**Kick-off: nine-inch long-range FPV quadcopter**

Pilots who fly far out over hills and coast want a craft that arrives built and bound, carries a big battery and can be repaired at a kitchen table. We will sell it from our catalogue, without a battery, to hobby pilots, clubs and small film crews. Plan for 2,000 a year. It is the cheap model of our range, so cost decides wherever flight and repair don't suffer.

**Targets**
- Nine-inch propellers, with 20 N of lift from each rotor at the pack's nominal 22.2 V.
- Payload 2.2 kg, battery included, held by two ordinary straps up to 25 mm wide.
- No more than 800 g without the battery.
- At least 25 minutes of hover on an 8 Ah pack.
- Turning propellers stay within 650 by 550 mm, the size of our launch mat.
- No blade in the pilot's picture over a horizontal view of 100°. The camera's angle is set by hand, from level to at least 35° up.
- A broken arm can be changed without unstacking the electronics.
- The USB-C settings socket can be reached with the body closed.
- Use is outdoors in dry weather, from flat ground.

**It must fit**
- Six-cell lithium packs, 16.8 to 25.2 V, with XT60 plugs
- 19 mm micro cameras with M2 side screws
- Boards with M3 holes on a 30.5 mm square
- Propellers for 5 mm shafts
- 5.8 GHz analog video with SMA antennas
- 868/915 MHz radio control

We are a small machining, moulding and electronics shop. We have no balancing machine for rotors, and structural material must come from stock we already hold.

**Design reasoning**

## What each rotor must do

The craft at 751 g with 2.2 kg on top weighs 2.95 × 9.81 = 28.9 N, so each rotor hovers at 7.2 N. Four rotors at 20 N give 80 N, or 2.8 times the weight. The arms are therefore sized for 20 N upward at the motor.

x runs aft from the middle of the board stack, y to the right and z up from the feet.

## Keeping the blades out of the picture

| Choice | Taken | Rejected |
|---|---|---|
| Rotor layout | Front motors at (-66, ±180), rear at (169, ±150) | A symmetrical X of the same 405 mm diagonal: about the same centre, blades appear 40° off the lens's axis, which leaves an 80° view |
| Arms | Four separate arms between two plates | One-piece frame: one broken arm scraps it, and every board must come off |
| Battery | On top | Underneath: the feet leave only 5 mm below the bottom plate |

The lens ends near x = -98. A front rotor's axis lies 32 mm behind it and 180 mm aside, at a bearing of 100°. The 114 mm blade takes off asin(114/183) = 39°, so the view is clear to 61° on each side.

Front and rear axes are 237 mm apart, which leaves 8 mm between the 228.6 mm discs. The rear discs stand 71 mm apart, and the video antenna rises between them.

## Arms that slide out past the boards

Each arm is 14 mm wide and 6 mm thick. It is clamped between the 3 mm bottom and middle plates, and the rear arm stands 159.5 mm free.

At its first screw hole the moment is 20 × 166.5 = 3,330 N mm. The net section modulus is (14 - 3.2) × 6²/6 = 65 mm³, so the stress is 51 MPa even if the plates carried nothing. That is about half of what phenolic laminate bears, but the hole's notch and repeated lift have yet to be added to the sum.

Bare, at about 8 GPa, the rear arm would rise 20 × 159.5³/(3 × 8,000 × 252) = 13 mm at full lift. On the ground at full payload it would sag 4.8 mm, more than the 3.3 mm under the screw heads. So a 3 mm stiffener of the same laminate is bonded on top of each arm, from the middle plate's edge almost to the motor, and makes the arm 9 mm deep there. The rear arm then rises 20 × 159.5³/(3 × 8,000 × 851) = 4.0 mm, and about 1 mm more because the bond needs some 6 mm to load the stiffener: 5 mm in all, before the root's own bending between the plates, which isn't worked out yet. Lift and ground both push the motor up, which presses the stiffener's ends onto the arm. Arms 9 mm thick throughout would add another 30 g and need longer screws.

The four board screws pass through the arm roots. A plain hole there would trap the arm, so each root has a slot that opens at its inner edge. With its own two or three screws out and the board screws eased, the arm slides off sideways.

Press nuts lie flush in the middle plate, because the motor leads run over them.

## Motor and propeller

At 20 N the ideal power is 20 N × 14.1 m/s = 282 W. At 60 % efficiency and about 14,000 rpm that takes 0.32 N m.

| State | Torque | Current |
|---|---|---|
| Hover with payload | 0.12 N m | 10 A |
| Motor's steady rating | 0.24 N m | 20 A |
| Full lift | 0.32 N m | 27 A |
| Motor's peak | 0.45 N m | 38 A |

Full lift is thus for bursts; about 15 N can be held. The winding turns 800 rpm a volt. A 1,000 rpm/V winding would need about 34 A for the same full lift.

The propeller sits directly on the motor, without gearing. The shaft runs in two 685 bearings. A steel ring of 1.3 mm wall carries fourteen magnets 0.28 mm outside the stator. We make the base, bell, ring and shaft, and buy the wound stator, magnets and bearings.

## A camera angle held by friction

Two upright cheeks stand in slots in the middle and top plates. Soft inserts plug into their windows, and an M2 screw on each side squeezes the insert against the camera through a wave washer. A wedge on each insert stops the camera's back at 0° and at 40°. The screw axis is 4.7 mm ahead of the nose standoffs, so the screw heads come straight out past them.

## Battery current and signals

The battery socket and the antenna jack sit in a soft tail mount, on faces that look aft and 40° up. At the steady torque the pack gives about 4 × 20 × 0.75 = 60 A, which is the socket's rating, with no margin. Full lift takes up to 4 × 27 = 108 A, so the controller must be set to hold lasting current below 60 A.

The heavy leads run forward over the video transmitter and cross there once, because the socket's plus pin is on the left and the controller's plus pad on the right. Three leads run to each motor, under a cover along the arm. Coaxial leads join the transmitter to the tail jack and the receiver to the dipole on its mast.

The speed controller and flight controller share four screws on silicone grommets. The screws end 18 mm above the deck, under a top plate at 20 mm.

## Materials and processes

| Pieces | Material | Process | What it asks of the shape |
|---|---|---|---|
| Plates, arms, stiffeners, cheeks | Phenolic laminate, 2, 3 and 6 mm | Routed | Flat parts; relief in the corners that take tabs |
| Standoffs | Aluminium 6061-T6 | Turned, tapped | Round, threaded from both ends |
| Motor base and bell | Aluminium 6061-T6 | Turned, then milled | Bell's fits cut in one chucking |
| Flux ring; shaft | Mild steel; stainless 420 | Turned; shaft hardened and ground | Plain press seats |
| Side panels | PC-ABS | Injection moulded | 1.3 mm wall, drafted catches |
| Guards, inserts, tail mount, mast | TPU | Injection moulded | Draft on all but the shallow inserts; bores cored from open sides |
| Propellers | PA6-GF30 | Injection moulded | Hub hollowed and cored |
| Lead covers | PVC | Extruded, sawn | One section, two lengths |
| Battery pad | EPDM | Die cut | Flat |
| Boards | FR4 | Etched, placed, reflowed | Standard hole pattern |

Our stock holds phenolic laminate but no carbon-epoxy sheet, and that choice has a price, given below.

## Assembly and service

1. Bond the stiffeners on the arms with epoxy, on opposite faces for left and right. When it has set, lay the arms on the bottom plate, add the middle plate with its nuts, then the screws and standoffs.
2. Fit the motors and, under the arms, the guards that serve as feet. Each rotor has been balanced by hand with putty.
3. Fit receiver, transmitter and tail, then the speed controller with its leads, then the flight controller. The battery leads are red for plus and black for minus; printed sleeves for their ends aren't in the model yet. Before any pack is plugged in, and again after any repair to these leads, check with a meter that the socket's plus pin reaches the plus pad.
4. Fit the nose, lead covers, top plate and mast.
5. Snap the panels on from the sides, and add antennas and pad. Propellers go on last. Binding has no step yet: we must ask which radio each craft is bound to.

The panels come off with the top plate in place. To change an arm, take off the panel, unscrew guard and motor, leave the motor on its leads, and peel off the lead cover. A spare arm comes with its stiffener bonded on, so left and right spares differ.

## Against the brief

| Target | Result | Verdict |
|---|---|---|
| 20 N a rotor at 22.2 V | Needs about 14,000 rpm | To be tested |
| 2.2 kg payload | Hover takes half the steady motor current | To be tested |
| 800 g | 751 g, of which the stiffeners are 29 g | Met on the mass budget; to be weighed |
| 25 min hover | With a 1.1 kg pack, about 12 A; 80 % of 8 Ah lasts 32 min | To be tested |
| 650 × 550 mm | 589 × 464 mm | Met |
| 100° clear view | About 120° | Met |
| Tilt to 35° | 0 to 40° | Met |
| Arm change | Boards stay stacked | Met |
| USB-C with body closed | 12.5 × 6.6 mm port; the largest standard plug, 12.35 × 6.5 mm, has under 0.1 mm a side | Open: tolerances take up more than that, so the left panel's port must be enlarged, then tested with the board on its soft grommets |
| Two 25 mm straps | Front: 27.5 mm between the board screws' ends; rear: opening 37 mm long | Met |
| Flat ground, dry weather | At full payload the rear arms give at least 5 × 7.2/20 = 1.8 mm standing, and 3.6 mm if the weight comes on at once; the screw heads have 3.3 mm | Dry weather met, as it needs no seals; loaded landing missed until the guards' soles are deeper |
| Listed interfaces | XT60 and SMA sockets; 19 mm camera, M2; 30.5 mm square, M3; 5 mm shaft; both radio bands; 25.2 V against the switches' 40 V | Met |
| Low cost | | Not costed; parts, moulds and labour have to be priced for 2,000 a year |

**Weak spots**
- **Soft arms.** Even with its stiffener a rear arm lets the motor rise at least 5 mm at full lift. The rotors lean inward and the 8 mm disc gap falls to about 7 mm. Control may suffer: the arm's natural frequency must be worked out and set against the flight controller's filters. Arms of carbon-epoxy of about 60 GPa, 6 mm thick and without stiffeners, would bend 1.8 mm, but the brief holds us to stock, so we must ask whether to buy it.
- **Low pack.** At 16.8 V full lift drops to roughly 11.5 N a rotor, 1.6 times the loaded weight.
- **Heat.** The speed controller's switches shed an estimated 5 W at steady current and 20 W at peak. They need the air of flight, and the peak is for seconds only. Whether the vents pass enough in a loaded hover has to be worked out.
- **Wiring.** There is no fuse or switch, and nothing guards against battery leads soldered the wrong way round. That can start a fire, so plus and minus are etched beside the controller's pads, the leads are red and black, and our assembly and repair sheets must call for a meter check that the socket's plus pin reaches the plus pad before any pack is plugged in. The hazard stays open until the sleeves are drawn and a fuse or polarity guard is chosen.
- **Ground.** Before the arms bend, the screw heads and the dipole's lower tip clear it by 3.3 mm. At full payload at most 3.3 - 1.8 = 1.5 mm is left, so grass will touch both. The mast's height allows for standing only: with the dipole 3 mm lower, its tip would touch flat ground even then. A loaded landing can press both onto flat ground until the guards' soles are deeper.

design.py (build123d, millimetres) builds the pieces and their assembly, and ends with product, the parts list, where each made piece names the folder of its shop programs. Its other words: bodies: what moves as one, the first standing still; joins: how the copies of a body hold; joints: a tree, each at 0 in the pose drawn; holds_by: the pair that keeps a setting, or hand, or load; stops: copies that meet at the end of a range; cables: drawn only; order: each copy with the way it comes from, and how far; show: about six seconds of the product at work; carries: the load of its use; yearly: how many are made in a year; spec: the ratings, loads, sizes and flows of such a product; drives: what moves each axis; tools: tool points with their payload; balances: it walks, flies, swims or balances; tolerances: datums, sizes and fits that matter, by piece. Part 1 of 2:

FILE: design.py
"""Nine-inch long-range FPV quadcopter. x runs aft from the board stack, y to the craft's right, z up from its feet."""
from functools import cache
from math import atan, cos, pi, radians, sin, sqrt, tan

from build123d import *


# ---------------------------------------------------------------- levels of the frame
BOTTOM_T, ARM_T, MIDDLE_T, GAP, TOP_T, PAD_T = 3, 6, 3, 20, 2, 2
BOTTOM_Z = 5
ARM_Z = BOTTOM_Z + BOTTOM_T
MIDDLE_Z = ARM_Z + ARM_T
DECK_Z = MIDDLE_Z + MIDDLE_T
TOP_Z = DECK_Z + GAP
PAD_Z = TOP_Z + TOP_T
M3, M3_CLEAR, M2_CLEAR = 3, 3.2, 2.2
MOULD_DRAFT = tan(radians(1))

# ---------------------------------------------------------------- arms: the right motor's x and y, and the arm's heading
FRONT = (-66, 180, 101)
REAR = (169, 150, 44.4)
ARM_HALF = 7
MOTOR_PCD = 19  # motor foot: four M3 on a 19 mm circle
SHAFT_RELIEF_D = 9
MOTOR_PAD = [(-7, -14.3, 18), (14.7, -14.3, 13.5), (14.7, 5.5, 8), (24.3, 11.8, 1.2), (10, 17.3, 28), (-6, 15.5, 16)]  # horn toward +y
NECK = 18.5  # from the motor's axis to where the pad leaves the arm
FRONT_WING, REAR_WING = -135.5, -159.5  # where the plates' wings end, along each arm
ROOT_GAP = 0.1  # each side of the centre line
STIFFENER_END, STIFFENER_GAP = -22, 0.2  # a strip bonded on the arm, from just beyond the middle plate's wing and flush with it, to near the motor


def on_arm(arm, along, across, *more):
    """The craft's x and y of a point given along and across a right arm from its motor."""
    x, y, heading = arm
    c, s = cos(radians(heading)), sin(radians(heading))
    return (x + along * c - across * s, y + along * s + across * c, *more)


def in_arm(arm, x, y, *more):
    """A point of the craft, along and across a right arm from its motor."""
    c, s = cos(radians(arm[2])), sin(radians(arm[2]))
    return ((x - arm[0]) * c + (y - arm[1]) * s, (y - arm[1]) * c - (x - arm[0]) * s, *more)


def pair(*points):
    return [(x, side * y) for x, y in points for side in (-1, 1)]


def square(pitch, x=0):
    return pair((x - pitch / 2, pitch / 2), (x + pitch / 2, pitch / 2))


# ---------------------------------------------------------------- posts and screws, right side
NOSE_POST, FRONT_POST, MID_POST, TAIL_POST = (-82.6, 18), (-46.7, 10.3), (40, 10.3), (121.3, 12.5)
POST_D, POST_THREAD, POST_CORE_D, POST_CHAMFER = 5, 9, 2.5, 0.3
STACK_PITCH = 30.5  # standard 30.5 x 30.5 board stack
STACK_SCREWS = square(STACK_PITCH)
FRONT_ARM_SCREWS = [on_arm(FRONT, -142, 0)]
REAR_ARM_SCREWS = [on_arm(REAR, -166.5, 0), (28, 16)]
ARM_SCREWS = pair(*FRONT_ARM_SCREWS, *REAR_ARM_SCREWS)
PRESS_NUT_HOLE, PRESS_NUT_D, PRESS_NUT_H, PRESS_NUT_SHANK = 4.2, 6.3, 1.5, 0.9
PRESS_NUT_SEAT, NUT_COVER = 6.5, (9, 1)  # the nuts lie flush, and a soft disc keeps the motor leads off those of the arms
VTX_X, VTX_PITCH, VTX_SPARE_PITCH = 85.5, 25, 20  # standard 25 x 25 and 20 x 20 transmitter patterns

# ---------------------------------------------------------------- outlines of the right half: x, y, corner radius
FRONT_EAR = [(-51.5, 6, 3), (-51.5, 14, 4), on_arm(FRONT, -161, ARM_HALF, 6)]
FRONT_ARMPIT, REAR_ARMPIT = on_arm(FRONT, -165, -ARM_HALF, 14), on_arm(REAR, -194, ARM_HALF, 14)
REAR_CROTCH = on_arm(REAR, -180, -ARM_HALF, 4)
WAIST = 19.3
FRONT_ROOT = [FRONT_ARMPIT, (-9, WAIST, 3), (-9, 9, 3), (-20, ROOT_GAP, 2), (-42, ROOT_GAP, 1), (-44, 6, 2), *FRONT_EAR]  # inner part
REAR_ROOT = [REAR_CROTCH, (REAR_CROTCH[0], ROOT_GAP, 1), (18, ROOT_GAP, 2), (9, 9, 3), (9, WAIST, 3), REAR_ARMPIT]  # inner part
WINGS = [on_arm(FRONT, FRONT_WING, ARM_HALF, 6), on_arm(FRONT, FRONT_WING, -ARM_HALF, 6), FRONT_ARMPIT, REAR_ARMPIT,
         on_arm(REAR, REAR_WING, ARM_HALF, 6), on_arm(REAR, REAR_WING, -ARM_HALF, 6), REAR_CROTCH]
NOSE_X = NOSE_POST[0] - 4
NOSE_EAR = [(NOSE_X, 11, 2), (NOSE_X, 22, 4), (-78, 22, 4)]
BOTTOM_PLATE = [(-45, 6, 3), *FRONT_EAR, *WINGS, (71, 19, 2), (74, 17, 2), (93, 17, 2), (96, 19, 2), (137, 18.2, 2), (137, 14, 1.5), (127, 9, 3)]
MIDDLE_PLATE = [(-72, 11, 9), *NOSE_EAR, (-76, 17.5, 3), (-50, 17.5, 4), FRONT_EAR[2], *WINGS[:-1], (*REAR_CROTCH[:2], 2)]
MIDDLE_HOLES = [(3.2, [(-60.5, 0)]), (M2_CLEAR, pair((-54, 5), (-56.5, 13)))]  # spare holes for accessories
TOP_PLATE = [(-76.5, 11, 8), *NOSE_EAR, (-76, 17, 3), (-53, 17, 2), (-51, 15, 2), (33, 15, 3), (36, 16.5, 3), (44, 16.5, 3), (48, 15, 3),
             (113, 15, 3), (117, 16.5, 3), (125.5, 16.5, 3)]
SLOT_IN, SLOT_OUT = 3, 8.5  # the two rows of slots in pad and top plate
TOP_VENT = (78, 98)
PAD = [(-33, 14.8, 2), (34, 14.8, 1), (36, 12, 1), (36, 6.3, 3.5), (44, 6.3, 3.5), (44, 12, 2), (49, 14.8, 2), (110, 14.8, 2)]
PAD_NOSE, PAD_TAIL = -42.5, 120
PAD_SLOTS = [(-33, -26), (-22, -2.5), (2, 24), (53.5, 60.5), (65.5, 111)]
PAD_SLOT_SLANT = 1.5

# ---------------------------------------------------------------- camera and its cheeks
CAMERA_PIVOT, CAMERA_TILT = (-87.3, 27), 20
CAMERA_W, CAMERA_FRONT, CAMERA_BACK = 19, 2.2, 7.8  # standard 19 mm micro camera
LENS_D, LENS_END = 14, 10.5
CHEEK_Y, CHEEK_T, CHEEK_END = 12, 3, -59
TAB = (-73, -65)
TAB_PLAY, RELIEF_R = 0.2, 0.85
CHEEK_STEP = NOSE_X - 0.2
CHEEK_NOSE = [(CHEEK_STEP, MIDDLE_Z, 0.5), (-91, MIDDLE_Z, 4), (-97.5, 22, 11), (-97.5, 31, 11), (-88.8, PAD_Z - 0.5, 3), (CHEEK_STEP, PAD_Z - 0.5, 0.5)]
CHEEK_WINDOW = [(-6, 0, 3), (6, -8.5, 2), (6, 8.5, 2)]  # about the pivot
INSERT_PLUG, INSERT_TIGHT, WAVE_WASHER_T = 1.2, 0.2, 0.5
INSERT_FLANGE = [(-8.5, 0, 4), (5, -9.3, 2), (13, -9.3, 1.5), (13, 9.3, 1.5), (5, 9.3, 2)]
TILT_RANGE, STOP_H, STOP_FLANK = 40, 1.5, 5  # a wedge behind the camera ends its tilt both ways
INSERT_T = CHEEK_Y - CAMERA_W / 2

# ---------------------------------------------------------------- motor 2809, heights above the arm
FOOT_T, FOOT_LOBE_R, FOOT_WAIST_R, FOOT_D = 3.5, 3, 8.3, 25
COLLAR_D, STEM_D, STEM_TOP, BASE_BORE = 15, 12.96, 18, 9.6
BEARING_BORE, BEARING_D, BEARING_W, BEARING_RACE_D = 5, 11, 5, 6.9  # 685ZZ
BEARING_Z, BEARING_SEAT_D = (2, STEM_TOP - BEARING_W), BEARING_D - 0.01
STATOR_D, STATOR_H, STATOR_Z, STATOR_BORE, YOKE_D, SLOTS = 28, 9, 8.5, 13, 17.6, 12
TOOTH_W, SHOE_T, SLOT_MOUTH, COIL_SIDE, COIL_HEAD = 2.4, 1, 1.6, 1.1, 1.7
BELL_D, RING_Z, RING_TOP = 33.2, 7.2, 20.2
RING_WALL = 1.3  # carries the magnets' flux below the steel's knee
RING_BORE = BELL_D - 2 * RING_WALL
MAGNETS, MAGNET_T, MAGNET_H, MAGNET_ARC = 14, 1, 10, 21
SPIGOT_D, SPIGOT_Z, BELL_BORE, BELL_ROOF = RING_BORE + 0.06, 17.6, 28.8, 19.8  # a press fit in the flux ring
SPACER_W, SPACER_Z, SPACER_D = 1.1, 15.6, RING_BORE - 0.2  # teeth under the spigot lead it in, space the magnets and key them to the bell
RIM_TOP, RIM_CHAMFER, SEAT_D, SEAT_Z = 21, 0.4, 13, 22.8
SPOKES, SPOKE_W, WINDOW_IN, WINDOW_OUT, WINDOW_R = 6, 2.2, 7.2, BELL_BORE / 2, 1.5
SERRATIONS, SERRATION_DEPTH = 6, 0.25  # grip under the propeller
SHAFT_D, SHAFT_Z, SHAFT_TOP, SHAFT_COLLAR_D = 5, 1.2, 40, 6.8
JOURNAL_D, SHAFT_PILOT_D, SHAFT_RELIEF, SHAFT_THREAD_Z = 4.99, 4.97, (3.9, 1.6), 31.6
SHAFT_PRESS_D = SHAFT_D + 0.05  # a press fit in the bell, which holds the shaft while the propeller's lock nut is turned
SHAFT_TAP, SHAFT_DRILL = 6.5, 9
SHAFT_TIP_HOLE = (2, 3)
WASHER_T, O_RING_CORD = 0.5, 1
LEAD_IN, EDGE = 0.3, 0.2

# ---------------------------------------------------------------- propeller 9 x 4 x 3
PROP_D, PROP_PITCH, BLADES, ROOT_ANGLE = 228.6, 101.6, 3, 30
HUB_D, HUB_H, HUB_BORE = 16, 9.5, 5.1  # for a standard 5 mm shaft
HUB_WAIST_R, HUB_HOLLOW_R = 6.3, 7  # the hub is hollowed between the blades
HUB_POCKETS, HUB_POCKET_D, HUB_POCKET_DEPTH = pair((4.8, 2)), 2.6, 7.5  # two under each blade
BLADE_EDGE, PROP_NUT_H = 0.7, 6.8
# radius, chord, lead of the chord's middle, its height over the hub's foot, thickness
BLADE = [(11.5, 13.3, 0.1, 4.5, 2.8), (24, 19.5, 0.2, 4.2, 2.3), (35, 22, 0.4, 4.2, 2.1), (48, 20.8, 0.9, 4, 1.9),
         (61, 18.2, 1.3, 3.6, 1.7), (74, 15.6, 1.5, 3.1, 1.55), (87, 13.2, 1.5, 2.7, 1.4), (99, 11.1, 1.4, 2.3, 1.25), (108, 9.6, 1.2, 2.1, 1.15),
         (PROP_D / 2 - 0.1, 7.6, 0.6, 1.9, 1)]
BLADE_ROOT = [(5.5, 10, 0, 4.5, 6.8), (8.5, 11.5, 0, 4.5, 3.9), BLADE[0]]  # blends into the hub
CAMBER = 0.035

# ---------------------------------------------------------------- arm guards and lead covers
GUARD_WALL, GUARD_SKIRT_Z, GUARD_SOLE, GUARD_SEAT_Z = 1.3, 6.7, 0.32, 5.5
GUARD_MOUTH, GUARD_COUNTERBORE, GUARD_FLOOR = (-16, 8.7), 6.2, 2
COVER_W, COVER_H, COVER_R, COVER_WALL = 9.4, 4, 3, 1
FRONT_COVER, REAR_COVER, CLIP_L = 96, 121, 8
COVER_START, FRONT_CLIP, REAR_CLIP = -28, -147, -171.5  # the outer ends of covers and clips, along each arm
LEAD_D, LEAD_PITCH = 2, 2.2

# ---------------------------------------------------------------- side panels
PANEL_WALL, PANEL_PLAY = 1.3, 0.2
PANEL_FOOT = ARM_Z + PANEL_PLAY
# the outer face in plan (x, y) low down and high up; it leans in between the two levels
PANEL_FRONT, PANEL_BACK = [(-95, 16.5), (-52, 16.5), (-44, 16)], [(41, 16), (56, 18.8), (112, 18.8), (126, 18.2), (165, 18.2)]
PANEL_LOW, PANEL_HIGH = ([*PANEL_FRONT, *[(-x, y) for x, y in bulge], *bulge[::-1], *PANEL_BACK]
                         for bulge in ([(36, 16.4), (21.5, 27), (8, 22)], [(36, 16), (15.5, 23.7), (7, 20.8)]))
PANEL_LEAN = (21, 31)
LEAD_GAP_Z, STRAP_GAP_Z = 21.6, 36.5  # the motor leads pass under the panel, and a strap over it
PANEL_SIDE = [(-63, DECK_Z + PANEL_PLAY), (-42.8, DECK_Z + PANEL_PLAY), (-41.5, LEAD_GAP_Z), (-22, LEAD_GAP_Z, 6), (-12, 12.5), (-8, 12.5), (-5, PANEL_FOOT),
              (5, PANEL_FOOT), (8, 12.5), (12, 12.5), (22, LEAD_GAP_Z, 6), (50.5, LEAD_GAP_Z), (55, 17.3), (56, PANEL_FOOT),
              (71.5, PANEL_FOOT), (71.5, 12.5), (93.5, 12.5), (93.5, PANEL_FOOT), (111, PANEL_FOOT), (111, 14), (121, 16.5), (131, 23.5), (140, 33), (139, 43.5), (134, 43.5),
              (128.5, TOP_Z), (104, TOP_Z), (101, 34), (64, 34), (61, TOP_Z), (21, TOP_Z), (17, STRAP_GAP_Z), (-17, STRAP_GAP_Z), (-21, TOP_Z),
              (-63, TOP_Z), (-63, 33), (-68, 30.5), (-68, 25.5), (-63, 21)]
PANEL_SLASHES = [[(33, 34.5), (30.8, 31.7)], [(29, 34.5), (24, 28.8)]]  # vents each side of the stack
PANEL_ZIGZAGS = [(57.5, 23.5), (114.5, 21)]  # vents ahead of the transmitter and over the tail
ZIGZAG = [(-4, -2.5), (-1.5, 0), (1.5, 0), (4, 2.5)]
VENT_W = 1.4
PANEL_PORT = [(91.3, 25.6), (92.7, 23.8)]  # reaches the transmitter's button
PANEL_DOTS, DOT_D, DOT_PITCH, DOTS_AT = 10, 1.1, 2.1, (82.5, 14.2)  # a row of small vents beside the transmitter's foot
PANEL_BOSS = [(-7, 11.5), (-4.5, 9), (4.5, 9), (7, 11.5), (7, 18), (4, 22), (-4, 22), (-7, 18)]
PANEL_RIBS = [[(68.5, 9), (71, 9), (71, 30), (68.5, 28)], [(94.5, 9), (97.5, 9), (97.5, 28), (94.5, 30)],
              *[[(76, z), (86, z), (86, z + 1.2), (76, z + 1.2)] for z in (19, 23.5, 28)]]
PANEL_STEP = [(-70, 12), (-57.5, 12), (-57.5, 24), (-51.5, 28), (-51.5, 42), (-70, 42)]  # the thinner tongue over the cheek
PANEL_RELIEF, PANEL_STEP_DEPTH = 0.6, 0.3
PANEL_DOUBLER, DOUBLER_T = [(10, 10), (28, 10), (28, 27), (15, 27), (10, 22)], 0.5  # thickens the bulge's folds inside, where its skirt hangs free
USB_Z, USB_PORT = 31.7, (12.5, 6.6, 2.5)  # passes the 12.35 x 6.5 body of a standard USB-C plug
CATCH_H, CATCH_BORE, CATCH_THROAT, CATCH_ROOT, FINGER_T, FINGER_TIP = 4.5, 4.9, 4.3, 4.2, 1, (2.95, 2.9)  # the fingers stay sprung on the standoff
TAIL_CATCH_Z = 22.2
CATCHES = {FRONT_POST: (DECK_Z + 2 * PANEL_PLAY, TOP_Z - CATCH_H), MID_POST: (LEAD_GAP_Z + PANEL_PLAY, TOP_Z - CATCH_H), TAIL_POST: (TAIL_CATCH_Z,)}  # their lower faces
BARB_Y = sqrt(CATCH_BORE ** 2 - CATCH_THROAT ** 2) / 2

# ---------------------------------------------------------------- tail mount, mast and antennas
TAIL_ANGLE = 40
SOCKET_AT, SOCKET_FACE_H = (142, 42.2), 13  # the middle of each sloping face in x and z, and its height
JACK_AT, JACK_FACE_H, JACK_SEAT = (145.6, 25.6), 17.6, 0.3
TAIL_HALF, JACK_HALF, TAIL_CHEEK_HALF, TAIL_FRONT, KNUCKLE_FRONT = 16.6, 14, 18.2, 112, 115
HOOD_DEPTH, HOOD_UNDERSIDE, JACK_BLOCK_DEPTH = 14.6, 10, 18
CREST_HALF, CREST_H, CREST_GROOVES, CREST_GROOVE = 10.5, 0.8, 4, 0.4  # the raised middle of the hood
TAIL_CHEEK = [(TAIL_FRONT + 0.5, ARM_Z), (136.2, ARM_Z), (137.3, 17.8), (131.5, 23.3), (121.3, 16.1), (TAIL_FRONT + 0.5, 13.8)]
TAIL_NOTCH, TAIL_NOTCH_DEPTH = [(123.5, ARM_Z - 1), (130.6, ARM_Z - 1), (129.3, 12.6, 0.5)], 2.2
TAIL_ROOM_HALF, TAIL_CEILING, GATE_LAND = 8.2, [(135, 31), (128, 34.5), (TAIL_FRONT - 2, 34.5)], 3
TAIL_POCKET, TAIL_POCKET_Y = [(127, 22.5, 1), (133.8, 28.3, 1), (133.8, 32, 1), (130, 35, 1), (127, 35, 1)], 10.6  # cores out the walls from the side
HEEL_POCKET, HEEL_POCKET_UP, HEEL_POCKET_END = (3.4, 8), 2, -12  # and from below, under the jack's face
# Each standoff's bore is cored in bands, in turn from the front (a strap closes it outboard) and from the side (a jaw closes it in front).
TAIL_BORE, TAIL_STRAPS, TAIL_JAWS = POST_D - 0.2, [(ARM_Z - 1, 18), (TAIL_CATCH_Z + CATCH_H, 32)], [(18, TAIL_CATCH_Z), (32, PAD_Z)]  # a push fit
PRONG = [(135, ARM_Z), (161, ARM_Z, 1.5), (165, 13, 1.5), (161, 17.8, 1.5), (135, 17.8)]
PRONG_Y, PRONG_T, PRONG_HOLES = 13.9, 2.9, [(151, 13, 6), (159.5, 13, 2)]
XT60_BODY, XT60_FLANGE, XT60_DEPTH, XT60_SCREWS, XT60_PITCH = (15.8, 8.2), (27, 9, 2), 12, 20.8, 7.2  # XT60E1-M panel socket
SMA_FLANGE, SMA_SCREWS, SMA_D, SMA_BARREL, SMA_TAIL = (16, 5.8, 1.6), 12.2, 6.35, 8.5, (4.2, 6)  # SMA jack, 1/4-36, two-hole flange
TAIL_GRIP, NUT_SLOT = 7.1, (3.7, 3.2)  # both sockets are bolted through, to lock nuts; the battery socket's are pushed into slots
JACK_WALL = TAIL_GRIP - SMA_FLANGE[2]
TAIL_PLAY = 0.3
PLUG_AF, PLUG_Z, PLUG_TOP = 8, 4, 11.5
VIDEO_ANTENNA = [(0, PLUG_TOP), (3, PLUG_TOP), (2.4, 30), (1.9, 30), (1.9, 102), (3, 103.5), (6.3, 103.5), (6, 116), (5.2, 117), (0, 117)]
DIPOLE_AT, DIPOLE_LEAN = (131.2, -25.46, 71.46), (-2.7, 9.5)
SLEEVE_D, SLEEVE_L, WHIP_D, WHIP_CAP = 5.5, 35, 1.4, (3.2, 11.5)
WHIP_UP, WHIP_DOWN = 75.5, 69  # the lower whip ends above the ground
MAST_POST, MAST_OFFSET, MAST_TOP, MAST_SLOT = (6.6, 6), (-3, 8), 14.5, (2.4, 24)
MAST_FRONT = MAST_OFFSET[1] - MAST_POST[1] / 2
MAST_LUG_T, MAST_LUG_Z, MAST_BORE, MAST_FOOT_T, MAST_FOOT_R = 2.5, (-16.5, 12), 5.3, 3, 4.3
MAST_THROAT, MAST_THROAT_TURN, MAST_SCREW_D = 4.4, 30, 3.6  # the eyes are open, so that the antenna snaps in from the side
MAST_LUG = [(MAST_OFFSET[0] - MAST_POST[0] / 2, MAST_FRONT), (-4.8, -4, 3), (3, -8.5, 1), (4.8, 2, 3), (0, 8)]

# ---------------------------------------------------------------- electronics
BOARD_T, BOARD_HOLE = 1.6, 4
GROMMET_D, GROMMET_BELOW, GROMMET_H = 6, 4.7, 6.8
ESC_Z, FC_Z = DECK_Z + GROMMET_BELOW, DECK_Z + GROMMET_H + GROMMET_BELOW
ESC_HALF, ESC_NOSE_HALF, ESC_TAIL_HALF, ESC_FRONT, ESC_REAR = 19, 12.3, 14.3, -32, 35
ESC_BOARD = [(ESC_FRONT, ESC_NOSE_HALF, 1), (-25.5, ESC_HALF, 1), (27.5, ESC_HALF, 1), (ESC_REAR, ESC_TAIL_HALF, 1)]
FC_HALF = (19, 18.2)
FC_BOARD = [(-FC_HALF[0], FC_HALF[1], 3), (FC_HALF[0], FC_HALF[1], 3)]
PHASE_X, PHASE_Y, BATTERY_PAD, CAPACITOR_PAD = (2.9, 8.7, 21.5), 17.1, (31.75, 8.5), (33.25, 2.5)
PHASE_HOLE, BATTERY_HOLE = 1.6, 3.3
POLE_MARK, POLE_MARK_SIZE = (31.75, 12.4), (2.4, 0.6, 0.1)  # plus on the right, minus on the left, etched through mask and copper
HARNESS_Y, CAMERA_PLUG_Y, VTX_PLUG_Y, RECEIVER_PLUG_Y = -3.5, 6.5, 5.5, -5  # JST SH sockets
CAPACITOR, CAPACITOR_X = (10, 20), 38
VTX, VTX_FOOT, VTX_FINS, VTX_FIN_H = (50, 30, 16), (4.5, 2), 9, 6
RECEIVER, RECEIVER_X = (11, 19, 4), 53
BATTERY_LEAD_Z, CROSSING_X, CROSSING_RISE, CROSSING_SLANT = 29.4, 90, 2.3, 0.18  # the battery's leads cross between the transmitter and the strap


# ================================================================ sketches
UP = (Align.CENTER, Align.CENTER, Align.MIN)
DOWN = (Align.CENTER, Align.CENTER, Align.MAX)


def outline(corners):
    """The face inside corners (x, y) or (x, y, radius)."""
    arcs = []
    for a, b, c in zip(corners[-1:] + corners[:-1], corners, corners[1:] + corners[:1]):
        at, radius = Vector(b[:2]), b[2] if len(b) > 2 else 0
        back, on = (Vector(a[:2]) - at).normalized(), (Vector(c[:2]) - at).normalized()
        half = radians(back.get_angle(on)) / 2
        arcs.append((at + back * radius / tan(half), at + (back + on).normalized() * radius * (1 / sin(half) - 1), at + on * radius / tan(half)) if radius else (at,))
    edges = []
    for arc, following in zip(arcs, arcs[1:] + arcs[:1]):
        edges += [Edge.make_three_point_arc(*arc)] if len(arc) > 1 else []
        edges.append(Edge.make_line(arc[-1], following[0]))
    face = Face(Wire(edges))
    return face if face.normal_at().Z > 0 else -face


def flipped(corners):
    return [(x, -y, *radius) for x, y, *radius in reversed(corners)]


def whole(half):
    return half + flipped(half)


def grown(corners, by):
    """Anticlockwise corners moved outward."""
    out = []
    for a, b, c in zip(corners[-1:] + corners[:-1], corners, corners[1:] + corners[:1]):
        before, after = (Vector(b[:2]) - Vector(a[:2])).normalized(), (Vector(c[:2]) - Vector(b[:2])).normalized()
        shift = (before + after).cross(Vector(0, 0, 1)) * by / (1 + before.dot(after))
        radius = b[2] + (by if before.cross(after).Z > 0 else -by) if len(b) > 2 else 0
        out.append((b[0] + shift.X, b[1] + shift.Y, radius))
    return out


def at_height(corners, z):
    return outline(corners).moved(Location((0, 0, z)))


def upright(corners, y=0):
    """Corners (x, z) as a face that stands at y and looks toward -y."""
    return outline(corners).moved(Plane.XZ.offset(-y).location)


def motor_holes(hands=(1, -1)):
    """Two holes on each diagonal: 1 rises with x, -1 falls."""
    reach = MOTOR_PCD / 2 * cos(radians(45))
    return [(x, hand * x) for hand in hands for x in (reach, -reach)]


def tab_corners():
    return [(x, side * y) for side in (-1, 1) for x in (TAB[0] - TAB_PLAY / 2, TAB[1] + TAB_PLAY / 2) for y in (CHEEK_Y - TAB_PLAY / 2, CHEEK_Y + CHEEK_T + TAB_PLAY / 2)]


def tab_slots():
    """The slots for the cheeks' tabs, with a cutter's relief in each corner."""
    with BuildSketch() as slots:
        with Locations(*pair((sum(TAB) / 2, CHEEK_Y + CHEEK_T / 2))):
            Rectangle(TAB[1] - TAB[0] + TAB_PLAY, CHEEK_T + TAB_PLAY)
        for x, y in tab_corners():
            inward = Vector(sum(TAB) / 2 - x, (CHEEK_Y + CHEEK_T / 2) * y / abs(y) - y)
            with Locations((x + 0.55 * inward.X / abs(inward.X), y + 0.55 * inward.Y / abs(inward.Y))):
                Circle(RELIEF_R)
    return slots.sketch


def arm_plate(arm, root, screws, stack_screw, horn):
    """An arm along +x, with its motor at the origin; turned over, it serves the left side. A slot lets it slide out past the stack's screw."""
    tip = [(-NECK, -ARM_HALF, 6), *MOTOR_PAD, (-NECK, ARM_HALF, 6)]
    with BuildPart() as plate:
        extrude(outline((tip if horn > 0 else flipped(tip)) + [in_arm(arm, *corner) for corner in reversed(root)]), ARM_T)
        with Locations(*motor_holes(), *[in_arm(arm, *screw) for screw in screws]):
            Hole(M3_CLEAR / 2)
        Hole(SHAFT_RELIEF_D / 2)
        with BuildSketch():
            SlotCenterPoint(in_arm(arm, stack_screw[0], 0), in_arm(arm, *stack_screw), M3_CLEAR)
        extrude(amount=ARM_T, mode=Mode.SUBTRACT)
    return plate.part


def make_front_arm():
    return arm_plate(FRONT, FRONT_ROOT, [*FRONT_ARM_SCREWS, FRONT_POST], STACK_SCREWS[1], 1)


def make_rear_arm():
    return arm_plate(REAR, REAR_ROOT, [*REAR_ARM_SCREWS, MID_POST], STACK_SCREWS[3], -1)


def stiffener(wing):
    """A strip along +x, with the arm's motor at the origin; it serves both sides."""
    start = wing + STIFFENER_GAP
    with BuildPart() as strip:
        extrude(outline([(start, -ARM_HALF), (STIFFENER_END, -ARM_HALF, 3), (STIFFENER_END, ARM_HALF, 3), (start, ARM_HALF)]), MIDDLE_T)
    return strip.part


def make_front_stiffener():
    return stiffener(FRONT_WING)


def make_rear_stiffener():
    return stiffener(REAR_WING)


def make_bottom_plate():
    with BuildPart() as plate:
        extrude(outline(whole(BOTTOM_PLATE)), BOTTOM_T)
        with Locations(*ARM_SCREWS, *STACK_SCREWS, *pair(FRONT_POST, MID_POST, TAIL_POST)):
            Hole(M3_CLEAR / 2)
        with Locations(*square(VTX_PITCH, VTX_X), *square(VTX_SPARE_PITCH, VTX_X), *square(STACK_PITCH, VTX_X)):
            Hole(M2_CLEAR / 2)
    return plate.part


def make_middle_plate():
    slots = tab_slots()
    with BuildPart() as plate:
        extrude(outline(whole(MIDDLE_PLATE)), MIDDLE_T)
        extrude(slots, MIDDLE_T, mode=Mode.SUBTRACT)
        with Locations(*pair(NOSE_POST, FRONT_POST, MID_POST)):
            Hole(M3_CLEAR / 2)
        with Locations(Plane.XY.offset(MIDDLE_T)), Locations(*ARM_SCREWS, *STACK_SCREWS):
            CounterBoreHole(PRESS_NUT_HOLE / 2, PRESS_NUT_SEAT / 2, PRESS_NUT_H)
        for d, places in MIDDLE_HOLES:
            with Locations(*places):
                Hole(d / 2)
    return plate.part


def make_top_plate():
    slots = tab_slots()
    with BuildPart() as plate:
        extrude(outline(whole(TOP_PLATE)), TOP_T)
        extrude(slots, TOP_T, mode=Mode.SUBTRACT)
        with BuildSketch():
            with Locations(*pair((sum(TOP_VENT) / 2, (SLOT_IN + SLOT_OUT) / 2))):
                RectangleRounded(TOP_VENT[1] - TOP_VENT[0], SLOT_OUT - SLOT_IN, 1.6)
        extrude(amount=TOP_T, mode=Mode.SUBTRACT)
        with Locations(*pair(NOSE_POST, FRONT_POST, MID_POST, TAIL_POST)):
            Hole(M3_CLEAR / 2)
    return plate.part


def make_camera_cheek():
    """Lies flat about the camera's pivot: its y is the craft's z."""
    x0, z0 = CAMERA_PIVOT
    edge = [*CHEEK_NOSE, (CHEEK_STEP, TOP_Z), (TAB[0], TOP_Z), (TAB[0], PAD_Z), (TAB[1], PAD_Z), (TAB[1], TOP_Z), (CHEEK_END, TOP_Z, 1),
            (CHEEK_END, DECK_Z, 1), (TAB[1], DECK_Z), (TAB[1], MIDDLE_Z), (TAB[0], MIDDLE_Z), (TAB[0], DECK_Z), (CHEEK_STEP, DECK_Z)]
    reliefs = [(x + 0.55 * way - x0, z + 0.55 * up - z0) for x, way in ((CHEEK_STEP, 1), (TAB[0], -1), (TAB[1], 1)) for z, up in ((TOP_Z, 1), (DECK_Z, -1))]
    with BuildPart() as cheek:
        extrude(outline([(x - x0, z - z0, *radius) for x, z, *radius in edge]), CHEEK_T)
        extrude(outline(CHEEK_WINDOW), CHEEK_T, mode=Mode.SUBTRACT)
        with Locations(*reliefs):
            Hole(RELIEF_R)
    return cheek.part


def standoff(length):
    with BuildPart() as post:
        Cylinder(POST_D / 2, length, align=UP)
        chamfer(post.edges().filter_by(GeomType.CIRCLE), POST_CHAMFER)
        Hole(POST_CORE_D / 2)
        with Locations((0, 0, POST_THREAD / 2), (0, 0, length - POST_THREAD / 2)):
            Cylinder(M3 / 2, POST_THREAD, mode=Mode.SUBTRACT)
    return post.part


def make_standoff():
    return standoff(GAP)


def make_tail_standoff():
    return standoff(TOP_Z - ARM_Z)


PAD_OUTLINE = [(PAD_NOSE, 0, 2), *PAD, (PAD_TAIL, 0, 2), *flipped(PAD)]


def pad_slots():
    right = [[(start, SLOT_IN, 1), (end, SLOT_IN, 1), (end - PAD_SLOT_SLANT, SLOT_OUT, 1), (start + PAD_SLOT_SLANT, SLOT_OUT, 1)] for start, end in PAD_SLOTS]
    return right + [flipped(slot) for slot in right]


def make_battery_pad():
    with BuildPart() as pad:
        extrude(outline(PAD_OUTLINE), PAD_T)
        extrude([outline(slot) for slot in pad_slots()], PAD_T, mode=Mode.SUBTRACT)
    return pad.part


# ================================================================ mouldings and profiles
def make_left_camera_insert():
    apex = (CAMERA_BACK, -CAMERA_BACK * tan(radians(TILT_RANGE / 2)))
    upper = (apex[0] + STOP_FLANK * sin(radians(TILT_RANGE)), apex[1] + STOP_FLANK * cos(radians(TILT_RANGE)))
    with BuildPart() as insert:
        extrude(outline(INSERT_FLANGE), -INSERT_T)
        extrude(outline(grown(CHEEK_WINDOW, INSERT_TIGHT)), INSERT_PLUG)
        extrude(at_height([apex, (apex[0], apex[1] - STOP_FLANK, 0.5), (upper[0], apex[1] - STOP_FLANK, 0.5), (*upper, 0.3)], -INSERT_T), -STOP_H)
        Hole(M2_CLEAR / 2)
    return insert.part


def make_right_camera_insert():
    left = make_left_camera_insert()
    with BuildPart() as insert:
        mirror(left, about=Plane.XY)
    return insert.part


GUARD_RIM = [(GUARD_MOUTH[0], -GUARD_MOUTH[1], 0.5), *MOTOR_PAD, (*GUARD_MOUTH, 0.5)]


def make_guard_left():
    """A boot round the motor pad, its horn to the left as seen from the body; its sole is one of the craft's feet.
    The heads on one diagonal pass through it and clamp the motor hard on the arm; those on the other hold the boot."""
    skirt, lean = grown(GUARD_RIM, GUARD_WALL), MOULD_DRAFT * (MIDDLE_Z - GUARD_SKIRT_Z)
    seat = [(-2 * NECK, -ARM_HALF), (-NECK, -ARM_HALF, 6), *MOTOR_PAD, (-NECK, ARM_HALF, 6), (-2 * NECK, ARM_HALF)]
    with BuildPart() as guard:
        loft([at_height([[GUARD_SOLE * size for size in corner] for corner in skirt], 0), at_height(skirt, GUARD_SKIRT_Z),
              at_height(grown(GUARD_RIM, GUARD_WALL - lean), MIDDLE_Z)], ruled=True)
        loft([at_height(seat, ARM_Z), at_height(grown(seat, MOULD_DRAFT * (ARM_T + 1)), MIDDLE_Z + 1)], ruled=True, mode=Mode.SUBTRACT)
        with Locations((0, 0, GUARD_FLOOR)):  # cored out under the shaft's screw
            Cone(SHAFT_RELIEF_D / 2 - 1.5, SHAFT_RELIEF_D / 2, ARM_Z - GUARD_FLOOR, align=UP, mode=Mode.SUBTRACT)
        for hand, depth, through in ((1, GUARD_SKIRT_Z, GUARD_COUNTERBORE), (-1, GUARD_SEAT_Z, M3_CLEAR)):
            with Locations(*motor_holes([hand])):
                Cone(GUARD_COUNTERBORE / 2 + MOULD_DRAFT * depth, GUARD_COUNTERBORE / 2, depth, align=UP, mode=Mode.SUBTRACT)
                Hole(through / 2)
    return guard.part


def make_guard_right():
    left = make_guard_left()
    with BuildPart() as guard:
        mirror(left, about=Plane.XZ)
    return guard.part


def cover_section():
    inner = COVER_W / 2 - COVER_WALL
    return [(-COVER_W / 2, 0), (-inner, 0), (-inner, COVER_H - COVER_WALL, COVER_R - COVER_WALL), (inner, COVER_H - COVER_WALL, COVER_R - COVER_WALL),
            (inner, 0), (COVER_W / 2, 0), (COVER_W / 2, COVER_H, COVER_R), (-COVER_W / 2, COVER_H, COVER_R)]


def lead_cover(length):
    with BuildPart() as cover:
        extrude(outline(cover_section()).moved(Plane.YZ.location), -length)
    return cover.part


def make_front_lead_cover():
    return lead_cover(FRONT_COVER)


def make_rear_lead_cover():
    return lead_cover(REAR_COVER)


def make_lead_clip():
    return lead_cover(CLIP_L)


def panel_room(inset):
    """All that lies inboard of the right panel's outer face, less inset."""
    levels = zip((PANEL_LOW, PANEL_LOW, PANEL_HIGH, PANEL_HIGH), (-15, *PANEL_LEAN, 70))
    return Solid.make_loft([Wire.make_polygon([(plan[0][0], 0, z), *[(x, y - inset, z) for x, y in plan], (plan[-1][0], 0, z)]) for plan, z in levels], ruled=True)


def panel_vents(usb):
    """The openings through a panel, as seen from the side."""
    strokes = [[(way * x, z) for x, z in slash] for slash in PANEL_SLASHES for way in (-1, 1)]
    strokes += [[(x + dx, z + dz) for dx, dz in ZIGZAG] for x, z in PANEL_ZIGZAGS] + [PANEL_PORT]
    with BuildSketch(Plane.XZ) as vents:
        for a, b in (ends for stroke in strokes for ends in zip(stroke, stroke[1:])):
            SlotCenterPoint(((a[0] + b[0]) / 2, (a[1] + b[1]) / 2), b, VENT_W)
        with Locations(DOTS_AT), GridLocations(DOT_PITCH, 0, PANEL_DOTS, 1):
            Circle(DOT_D / 2)
        if usb:
            with Locations((0, USB_Z)):
                RectangleRounded(*USB_PORT)
    return vents.sketch


def panel_catch(post, z):
    """Two barbed fingers that spring over a standoff, and a rib between them that stops on it; drafted toward the craft's middle."""
    x, y = post
    inner, reach, tip = CATCH_BORE / 2, 8, FINGER_TIP[1]
    lean, top = MOULD_DRAFT * (reach + tip), z + CATCH_H
    half = [(FINGER_T / 2, 0), (FINGER_T / 2, CATCH_ROOT), (inner, CATCH_ROOT), (inner, 0), (CATCH_THROAT / 2, 0), (CATCH_THROAT / 2, -BARB_Y), (FINGER_TIP[0], -tip),
            (inner + FINGER_T, -tip), (inner + FINGER_T + lean, reach)]
    side = [(y - tip, z + lean), (y + reach, z), (y + reach, top), (y + CATCH_ROOT, top), (y - tip, top - lean)]
    with BuildPart() as catch:
        extrude(at_height([(x + way * across, y + along) for way in (1, -1) for across, along in half[::way]], z), CATCH_H)
        extrude(outline(side).moved(Plane.YZ.offset(x).location), reach, both=True, mode=Mode.INTERSECT)
        with Locations((x, y, top)):
            Hole(inner, 2 * CATCH_H)
    return catch.part & panel_room(PANEL_WALL / 2)


def side_panel(usb):
    vents, catches = panel_vents(usb), [panel_catch(post, z) for post, levels in CATCHES.items() for z in levels]
    with BuildPart() as relief:
        extrude([upright(shape) for shape in (PANEL_BOSS, *PANEL_RIBS)], -30)
        add(panel_room(-PANEL_RELIEF), mode=Mode.INTERSECT)
    with BuildPart() as step:
        extrude(upright(PANEL_STEP), -30)
        add(panel_room(PANEL_STEP_DEPTH), mode=Mode.SUBTRACT)
    with BuildPart() as doublers:
        extrude([upright(PANEL_DOUBLER), upright([(-x, z) for x, z in PANEL_DOUBLER])], -30)
        add(panel_room(PANEL_WALL + DOUBLER_T), mode=Mode.SUBTRACT)
    with BuildPart() as panel:
        add(panel_room(0))
        add(relief.part)
        add(step.part, mode=Mode.SUBTRACT)
        add(panel_room(PANEL_WALL) - doublers.part, mode=Mode.SUBTRACT)
        extrude(upright(PANEL_SIDE), -30, mode=Mode.INTERSECT)
        extrude(vents, -30, mode=Mode.SUBTRACT)
        add(catches)
    return panel.part


def make_right_panel():
    return side_panel(usb=False)


def make_left_panel():
    right = side_panel(usb=True)
    with BuildPart() as panel:
        mirror(right, about=Plane.XZ)
    return panel.part


def tail_plane(at):
    """A sloping face of the tail: x across the craft, z out of the face."""
    return Plane((at[0], 0, at[1]), x_dir=(0, 1, 0), z_dir=(cos(radians(TAIL_ANGLE)), 0, sin(radians(TAIL_ANGLE))))


def on_slope(at, up, out):
    point = tail_plane(at).from_local_coords((0, up, out))
    return point.X, point.Z


def drafted_across(side, half):
    """A side view, anticlockwise, that stands half to each side and shrinks from the middle by the draft."""
    edge = grown(side, -MOULD_DRAFT * half)
    return Solid.make_loft([upright(corners, y).outer_wire() for corners, y in ((edge, -half), (side, 0), (edge, half))], ruled=True)


def drafted_channel(half, way):
    """A gap that is half wide each side at the jack's face, and opens by the draft out of the slope (1) or into it (-1)."""
    reach, lean = 60, way * MOULD_DRAFT * 60
    plan = [(-half + lean, -reach), (half - lean, -reach), (half + lean, reach), (-half - lean, reach)]
    return Solid.extrude(upright(plan, reach), (0, -2 * reach, 0)).moved(tail_plane(JACK_AT).location)


def tail_room():
    """The side view of the room for the leads. The jack's nuts bear on its sloping wall."""
    foot, head = (on_slope(JACK_AT, up, -JACK_WALL) for up in (-3, 7))
    return [(TAIL_FRONT - 2, ARM_Z - 1), (foot[0], ARM_Z - 1), foot, head, *TAIL_CEILING]


def bore_band(low, high, reach=30):
    """The core that a strap of the right bore lies round; it draws forward and down."""
    (x, y), radius = TAIL_POST, TAIL_BORE / 2
    wide, roof, floor = radius + MOULD_DRAFT * reach, tan(radians(TAIL_ANGLE - 1.5)), tan(radians(TAIL_ANGLE + 1.5))
    with BuildPart() as band:
        with BuildSketch(Plane.XY.offset(-reach)):
            add(outline([(x, y - radius), (x, y + radius), (x - reach, y + wide), (x - reach, y - wide)]))
            with Locations(TAIL_POST):
                Circle(radius)
        extrude(amount=reach + high)
        extrude(upright([(x + POST_D, low + floor * radius), (x + POST_D, high), (x - radius, high), (x - reach, high - roof * (reach - radius)),
                         (x - reach, low - floor * (reach + radius))]), -reach, mode=Mode.INTERSECT)
    return band.part


def tail_hollows():
    """What is open forward and below: the room for the leads, the bores behind their straps, and a pocket in each heel."""
    bands = [bore_band(*levels) for levels in TAIL_STRAPS]
    with BuildPart() as hollows:
        extrude(upright(tail_room()), 2 * TAIL_ROOM_HALF, both=True)
        add(drafted_channel(TAIL_ROOM_HALF, -1), mode=Mode.INTERSECT)
        add(bands)
        mirror(bands, about=Plane.XZ)
        with BuildSketch(tail_plane(JACK_AT).offset(HEEL_POCKET_END)):
            with Locations((0, HEEL_POCKET_UP)), GridLocations(2 * TAIL_POST[1], 0, 2, 1):
                RectangleRounded(*HEEL_POCKET, 1)
        extrude(amount=-2 * HOOD_DEPTH, taper=-1)
    return hollows.part


def tail_side():
    """What is open to the right: the bore behind its jaws, a window for the panel's catch, a pocket, a notch and a slot for the socket's nut."""
    (x, y), radius, reach = TAIL_POST, TAIL_BORE / 2, 12
    wide, end = radius + MOULD_DRAFT * reach, x + CATCH_BORE / 2 + FINGER_T + TAIL_PLAY
    low, high = TAIL_CATCH_Z - PANEL_PLAY, TAIL_CATCH_Z + CATCH_H + PANEL_PLAY
    window = [(TAIL_FRONT, low), (end, low), (end, high), (TAIL_FRONT, high)]
    slot = [on_slope(SOCKET_AT, way * NUT_SLOT[0] / 2, -TAIL_GRIP - depth) for way, depth in ((-1, 0), (1, 0), (1, NUT_SLOT[1]), (-1, NUT_SLOT[1]))]
    with BuildPart() as side:
        for start, stop in TAIL_JAWS:
            with BuildSketch(Plane.XY.offset(start)):
                add(outline([(x + radius, y), (x + wide, y + reach), (x - wide, y + reach), (x - radius, y)]))
                with Locations(TAIL_POST):
                    Circle(radius)
            extrude(amount=stop - start)
        for corners, floor in ((window, TAIL_ROOM_HALF - 1), (slot, TAIL_ROOM_HALF - 1), (TAIL_POCKET, TAIL_POCKET_Y), (TAIL_NOTCH, TAIL_CHEEK_HALF - TAIL_NOTCH_DEPTH)):
            loft([upright(corners, floor), upright(grown(corners, MOULD_DRAFT * reach), floor + reach)], ruled=True)
    return side.part


def tail_sockets():
    """The seats, pockets and screw holes of the two sloping faces."""
    socket, jack = tail_plane(SOCKET_AT), tail_plane(JACK_AT)
    with BuildPart() as sockets:
        for plane, (length, width), depth in ((socket, XT60_FLANGE[:2], XT60_FLANGE[2]), (jack, SMA_FLANGE[:2], 0)):
            with BuildSketch(plane.offset(1)):
                SlotOverall(length + TAIL_PLAY, width + TAIL_PLAY)
            extrude(amount=-depth - 1)
        for depth, play in ((XT60_FLANGE[2], 2 * TAIL_PLAY), (HOOD_DEPTH + 1, TAIL_PLAY / 2)):
            with BuildSketch(socket.offset(-depth)):
                RectangleRounded(XT60_BODY[0] + play, XT60_BODY[1] + play, 2)
        loft()
        for plane, pitch, depth in ((socket, XT60_SCREWS, TAIL_GRIP), (jack, SMA_SCREWS, JACK_WALL)):
            with Locations(plane), GridLocations(pitch, 0, 2, 1):
                Cylinder(M2_CLEAR / 2, depth + TAIL_PLAY, align=DOWN)
        with Locations(jack):
            Cone(SMA_TAIL[0] / 2 + TAIL_PLAY / 2, SMA_TAIL[0] / 2 + TAIL_PLAY, SMA_TAIL[1] + 2, align=DOWN)
    return sockets.part

def make_tail_mount():
    """Pushed over the tail standoffs, and held between the bottom and the top plate."""
    hood, block = SOCKET_FACE_H / 2, JACK_FACE_H / 2
    brow, top = on_slope(SOCKET_AT, hood, -HOOD_DEPTH), TOP_Z + MOULD_DRAFT * TAIL_POST[1]
    gate = (KNUCKLE_FRONT, top - GATE_LAND * sin(radians(TAIL_ANGLE)))
    body = [(TAIL_FRONT, ARM_Z - 1), (136.7, ARM_Z - 1), (138.2, 18), (136, 24), on_slope(SOCKET_AT, -hood, -HOOD_UNDERSIDE), (*on_slope(SOCKET_AT, -hood, 0), 1),
            (*on_slope(SOCKET_AT, hood, 0), 1), brow, (brow[0] - 0.6, top), on_slope(gate, 0, GATE_LAND), gate, (KNUCKLE_FRONT, 20), (TAIL_FRONT, 16)]
    crest = [on_slope(SOCKET_AT, hood - 1.5, -HOOD_DEPTH + 1), on_slope(SOCKET_AT, hood - 1.5, -0.3), (*on_slope(SOCKET_AT, hood + CREST_H, -0.3), 0.7),
             on_slope(SOCKET_AT, hood + CREST_H, -HOOD_DEPTH + 1)]
    jack_block = [on_slope(JACK_AT, -block - MOULD_DRAFT * JACK_BLOCK_DEPTH, -JACK_BLOCK_DEPTH), (*on_slope(JACK_AT, -block, JACK_SEAT), 1), on_slope(JACK_AT, block + 1, JACK_SEAT),
                  on_slope(JACK_AT, block + 1, -JACK_BLOCK_DEPTH)]
    hollows, side, sockets = tail_hollows(), tail_side(), tail_sockets()
    with BuildPart() as tail:
        extrude(upright(PRONG), PRONG_Y + PRONG_T, both=True)
        for x, z, d in PRONG_HOLES:
            with Locations((x, 0, z)):
                Cylinder(d / 2, 2 * TAIL_CHEEK_HALF, rotation=(90, 0, 0), mode=Mode.SUBTRACT)
        add(drafted_channel(PRONG_Y, 1), mode=Mode.SUBTRACT)
        add([drafted_across(body, TAIL_HALF), drafted_across(crest, CREST_HALF), drafted_across(jack_block, JACK_HALF)])
        extrude(upright(TAIL_CHEEK), TAIL_CHEEK_HALF, both=True)
        split(bisect_by=Plane.XY.offset(ARM_Z))
        with Locations(tail_plane(SOCKET_AT)), Locations((0, hood + CREST_H)), GridLocations(2 * CREST_HALF / (CREST_GROOVES + 1), 0, CREST_GROOVES, 1):
            Box(CREST_GROOVE * sqrt(2), CREST_GROOVE * sqrt(2), HOOD_DEPTH, rotation=(0, 0, 45), align=DOWN, mode=Mode.SUBTRACT)
        add([hollows, side, sockets], mode=Mode.SUBTRACT)
        mirror(side, about=Plane.XZ, mode=Mode.SUBTRACT)
    return tail.part


def dipole_plane():
    return Plane(Location(DIPOLE_AT, (*DIPOLE_LEAN, 0)))


def on_mast(shape):
    """A shape of the craft, as the leaning mast has it."""
    return shape.moved(dipole_plane().location.inverse())


def mast_lug(z):
    """An eye's plate, thickest in the middle."""
    reach, lean = 12, 12 * MOULD_DRAFT
    side = [(3 - reach, z + lean), (3, z), (3 + reach, z + lean), (3 + reach, z + MAST_LUG_T - lean), (3, z + MAST_LUG_T), (3 - reach, z + MAST_LUG_T - lean)]
    with BuildPart() as lug:
        extrude(at_height(MAST_LUG, z), MAST_LUG_T)
        extrude(outline(side).moved(Plane.YZ.location), reach, both=True, mode=Mode.INTERSECT)
    return lug.part


def mast_cores():
    """Both eyes with their flared throats, and the screw's hole; all run along the antenna."""
    half, screw = MAST_THROAT / 2, (dipole_plane().location.inverse() * Pos(TAIL_POST[0], -TAIL_POST[1], PAD_Z + MAST_FOOT_T / 2)).position
    with BuildPart() as cores:
        with BuildSketch(Plane.XY.offset(MAST_LUG_Z[0] - 2)):
            Circle(MAST_BORE / 2)
            add(outline([(-half, 0), (-half, -2.2), (-half - 3, -12), (half + 3, -12), (half, -2.2), (half, 0)]), rotation=-MAST_THROAT_TURN)
        extrude(amount=DIPOLE_AT[2])
        with Locations(screw - (0, 0, MAST_FOOT_T)):
            Cylinder(MAST_SCREW_D / 2, DIPOLE_AT[2], align=UP)
    return cores.part


def make_antenna_mast():
    """The antenna's axis is z. A soft post that folds under a knock; the antenna's lead passes through its slot."""
    x, y = TAIL_POST[0], -TAIL_POST[1]
    foot = [(x - MAST_FOOT_R - 0.3, y - 12), (x + MAST_FOOT_R + 1.2, y - 12), (x + MAST_FOOT_R, y + MAST_FOOT_R, 4), (x - MAST_FOOT_R, y + MAST_FOOT_R, 4)]
    foot, lugs = on_mast(Solid.extrude(at_height(foot, PAD_Z), (0, 0, MAST_FOOT_T))), [mast_lug(z) for z in MAST_LUG_Z]
    plate = on_mast(Pos(x, 0, PAD_Z) * Box(20, 2 * TOP_PLATE[-1][1] + TAIL_PLAY, 2 * TOP_T, align=DOWN))
    front, cores = Plane.XZ.offset(-MAST_FRONT), mast_cores()
    with BuildPart() as mast:
        with BuildSketch(front):
            with Locations((MAST_OFFSET[0], MAST_TOP)):
                Rectangle(MAST_POST[0], DIPOLE_AT[2], align=(Align.CENTER, Align.MAX))
            with Locations((MAST_OFFSET[0], -1)):
                Rectangle(*MAST_SLOT, mode=Mode.SUBTRACT)
        extrude(amount=-MAST_POST[1], taper=1)
        split(bisect_by=Plane(dipole_plane().location.inverse() * Pos(0, 0, TOP_Z + TAIL_PLAY)))
        add(plate, mode=Mode.SUBTRACT)  # a lip beside the top plate keeps the mast from turning
        add(foot)
        split(bisect_by=front, keep=Keep.BOTTOM)
        add(lugs)
        add(cores, mode=Mode.SUBTRACT)
    return mast.part


# ================================================================ motor and propeller
def turned(half_section):
    """A half section (radius, z), ready to revolve about z."""
    return upright(half_section)


def foot_outline():
    """Four lobes round the screw holes, with a hollow between each two."""
    corner = MOTOR_PCD / 2 * cos(radians(45)) + FOOT_LOBE_R
    quarter = [(FOOT_WAIST_R - 0.4, 0, 6), (corner + 0.9, corner + 0.9, FOOT_LOBE_R - 0.2)]
    return [(x * cos(a) - y * sin(a), x * sin(a) + y * cos(a), r) for a in (0, pi / 2, pi, 3 * pi / 2) for x, y, r in quarter]


BASE_OUTSIDE = [(FOOT_D / 2, 0), (FOOT_D / 2, FOOT_T), (COLLAR_D / 2, FOOT_T), (COLLAR_D / 2, STATOR_Z), (STEM_D / 2, STATOR_Z),
                (STEM_D / 2, STEM_TOP - LEAD_IN), (STEM_D / 2 - LEAD_IN, STEM_TOP)]
BASE_INSIDE = [(BEARING_SEAT_D / 2 + LEAD_IN, STEM_TOP), (BEARING_SEAT_D / 2, STEM_TOP - LEAD_IN), (BEARING_SEAT_D / 2, BEARING_Z[1]), (BASE_BORE / 2, BEARING_Z[1]),
               (BASE_BORE / 2, BEARING_Z[0] + BEARING_W), (BEARING_SEAT_D / 2, BEARING_Z[0] + BEARING_W), (BEARING_SEAT_D / 2, LEAD_IN), (BEARING_SEAT_D / 2 + LEAD_IN, 0)]


def make_motor_base():
    with BuildPart() as base:
        revolve(turned(BASE_OUTSIDE + BASE_INSIDE), Axis.Z)
        extrude(outline(foot_outline()), STEM_TOP, mode=Mode.INTERSECT)
        with Locations(*motor_holes()):
            Hole(M3 / 2)
    return base.part


BELL_INSIDE = [(SHAFT_D / 2, SEAT_Z), (SHAFT_D / 2, BELL_ROOF + LEAD_IN), (SHAFT_D / 2 + LEAD_IN, BELL_ROOF), (BELL_BORE / 2, BELL_ROOF), (BELL_BORE / 2, SPACER_Z)]
BELL_OUTSIDE = [(SPACER_D / 2 - LEAD_IN, SPACER_Z), (SPACER_D / 2, SPACER_Z + LEAD_IN), (SPACER_D / 2, SPIGOT_Z), (SPIGOT_D / 2, SPIGOT_Z + LEAD_IN), (SPIGOT_D / 2, RING_TOP), (BELL_D / 2, RING_TOP),
                (BELL_D / 2, RIM_TOP - RIM_CHAMFER), (BELL_D / 2 - RIM_CHAMFER, RIM_TOP), (WINDOW_OUT, RIM_TOP), (SEAT_D / 2, SEAT_Z)]


def bell_windows():
    with BuildSketch() as windows:
        Circle(WINDOW_OUT)
        Circle(WINDOW_IN, mode=Mode.SUBTRACT)
        with PolarLocations(BELL_D / 4, SPOKES):
            Rectangle(BELL_D / 2, SPOKE_W, mode=Mode.SUBTRACT)
        fillet(windows.vertices(), WINDOW_R)
    return windows.sketch


def make_motor_bell():
    windows = bell_windows()
    with BuildPart() as bell:
        revolve(turned(BELL_INSIDE + BELL_OUTSIDE), Axis.Z)
        extrude(windows, SEAT_Z, mode=Mode.SUBTRACT)
        with BuildSketch():  # a gap for each magnet
            Circle(BELL_D / 2)
            with PolarLocations(BELL_BORE / 2, MAGNETS):
                Rectangle(BELL_D - BELL_BORE, SPACER_W, mode=Mode.SUBTRACT)
        extrude(amount=SPIGOT_Z, mode=Mode.SUBTRACT)
        with Locations((0, 0, SEAT_Z)), PolarLocations(0, SERRATIONS, angular_range=180):
            Box(SEAT_D + 4, SERRATION_DEPTH * sqrt(2), SERRATION_DEPTH * sqrt(2), rotation=(45, 0, 0), mode=Mode.SUBTRACT)
    return bell.part


def make_flux_ring():
    with BuildPart() as ring:
        with BuildSketch(Plane.XY.offset(RING_Z)):
            Circle(BELL_D / 2)
            Circle(RING_BORE / 2, mode=Mode.SUBTRACT)
        extrude(amount=RING_TOP - RING_Z)
        chamfer(ring.faces().sort_by(Axis.Z)[-1].inner_wires()[0].edges(), LEAD_IN)
    return ring.part


SHAFT_LOWER = [(SHAFT_D / 2 - LEAD_IN, SHAFT_Z), (JOURNAL_D / 2, SHAFT_Z + LEAD_IN), (JOURNAL_D / 2, STEM_TOP), (SHAFT_COLLAR_D / 2, STEM_TOP)]
SHAFT_UPPER = [(SHAFT_COLLAR_D / 2, BELL_ROOF), (SHAFT_PRESS_D / 2, BELL_ROOF), (SHAFT_PRESS_D / 2, SEAT_Z - LEAD_IN), (SHAFT_PILOT_D / 2, SEAT_Z),
               (SHAFT_PILOT_D / 2, SHAFT_THREAD_Z - SHAFT_RELIEF[1]), (SHAFT_RELIEF[0] / 2, SHAFT_THREAD_Z - SHAFT_RELIEF[1]), (SHAFT_RELIEF[0] / 2, SHAFT_THREAD_Z),
               (SHAFT_D / 2, SHAFT_THREAD_Z), (SHAFT_D / 2, SHAFT_TOP - 0.6), (SHAFT_D / 2 - 0.6, SHAFT_TOP)]


def make_motor_shaft():
    radius, floor = SHAFT_TIP_HOLE[0] / 2, SHAFT_TOP - SHAFT_TIP_HOLE[1]
    tip = [(radius, SHAFT_TOP), (radius, floor), (0, floor - 0.6 * radius)]
    bore = [(0, SHAFT_Z + SHAFT_DRILL + 0.75), (POST_CORE_D / 2, SHAFT_Z + SHAFT_DRILL), (POST_CORE_D / 2, SHAFT_Z + SHAFT_TAP), (M3 / 2, SHAFT_Z + SHAFT_TAP), (M3 / 2, SHAFT_Z)]
    with BuildPart() as shaft:
        revolve(turned(SHAFT_LOWER + SHAFT_UPPER + tip + bore), Axis.Z)
    return shaft.part


def make_stator_core():
    with BuildPart() as core:
        with BuildSketch(Plane.XY.offset(STATOR_Z)):
            Circle(STATOR_D / 2)
            Circle(STATOR_D / 2 - SHOE_T, mode=Mode.SUBTRACT)
            with PolarLocations(STATOR_D / 2, SLOTS, start_angle=180 / SLOTS):
                Rectangle(4 * SHOE_T, SLOT_MOUTH, mode=Mode.SUBTRACT)
            with PolarLocations((STATOR_D - SHOE_T) / 4, SLOTS):
                Rectangle((STATOR_D - SHOE_T) / 2, TOOTH_W)
            Circle(YOKE_D / 2)
            Circle(STATOR_BORE / 2, mode=Mode.SUBTRACT)
        extrude(amount=STATOR_H)
        chamfer(core.faces().sort_by(Axis.Z)[0].inner_wires()[0].edges(), LEAD_IN)
    return core.part
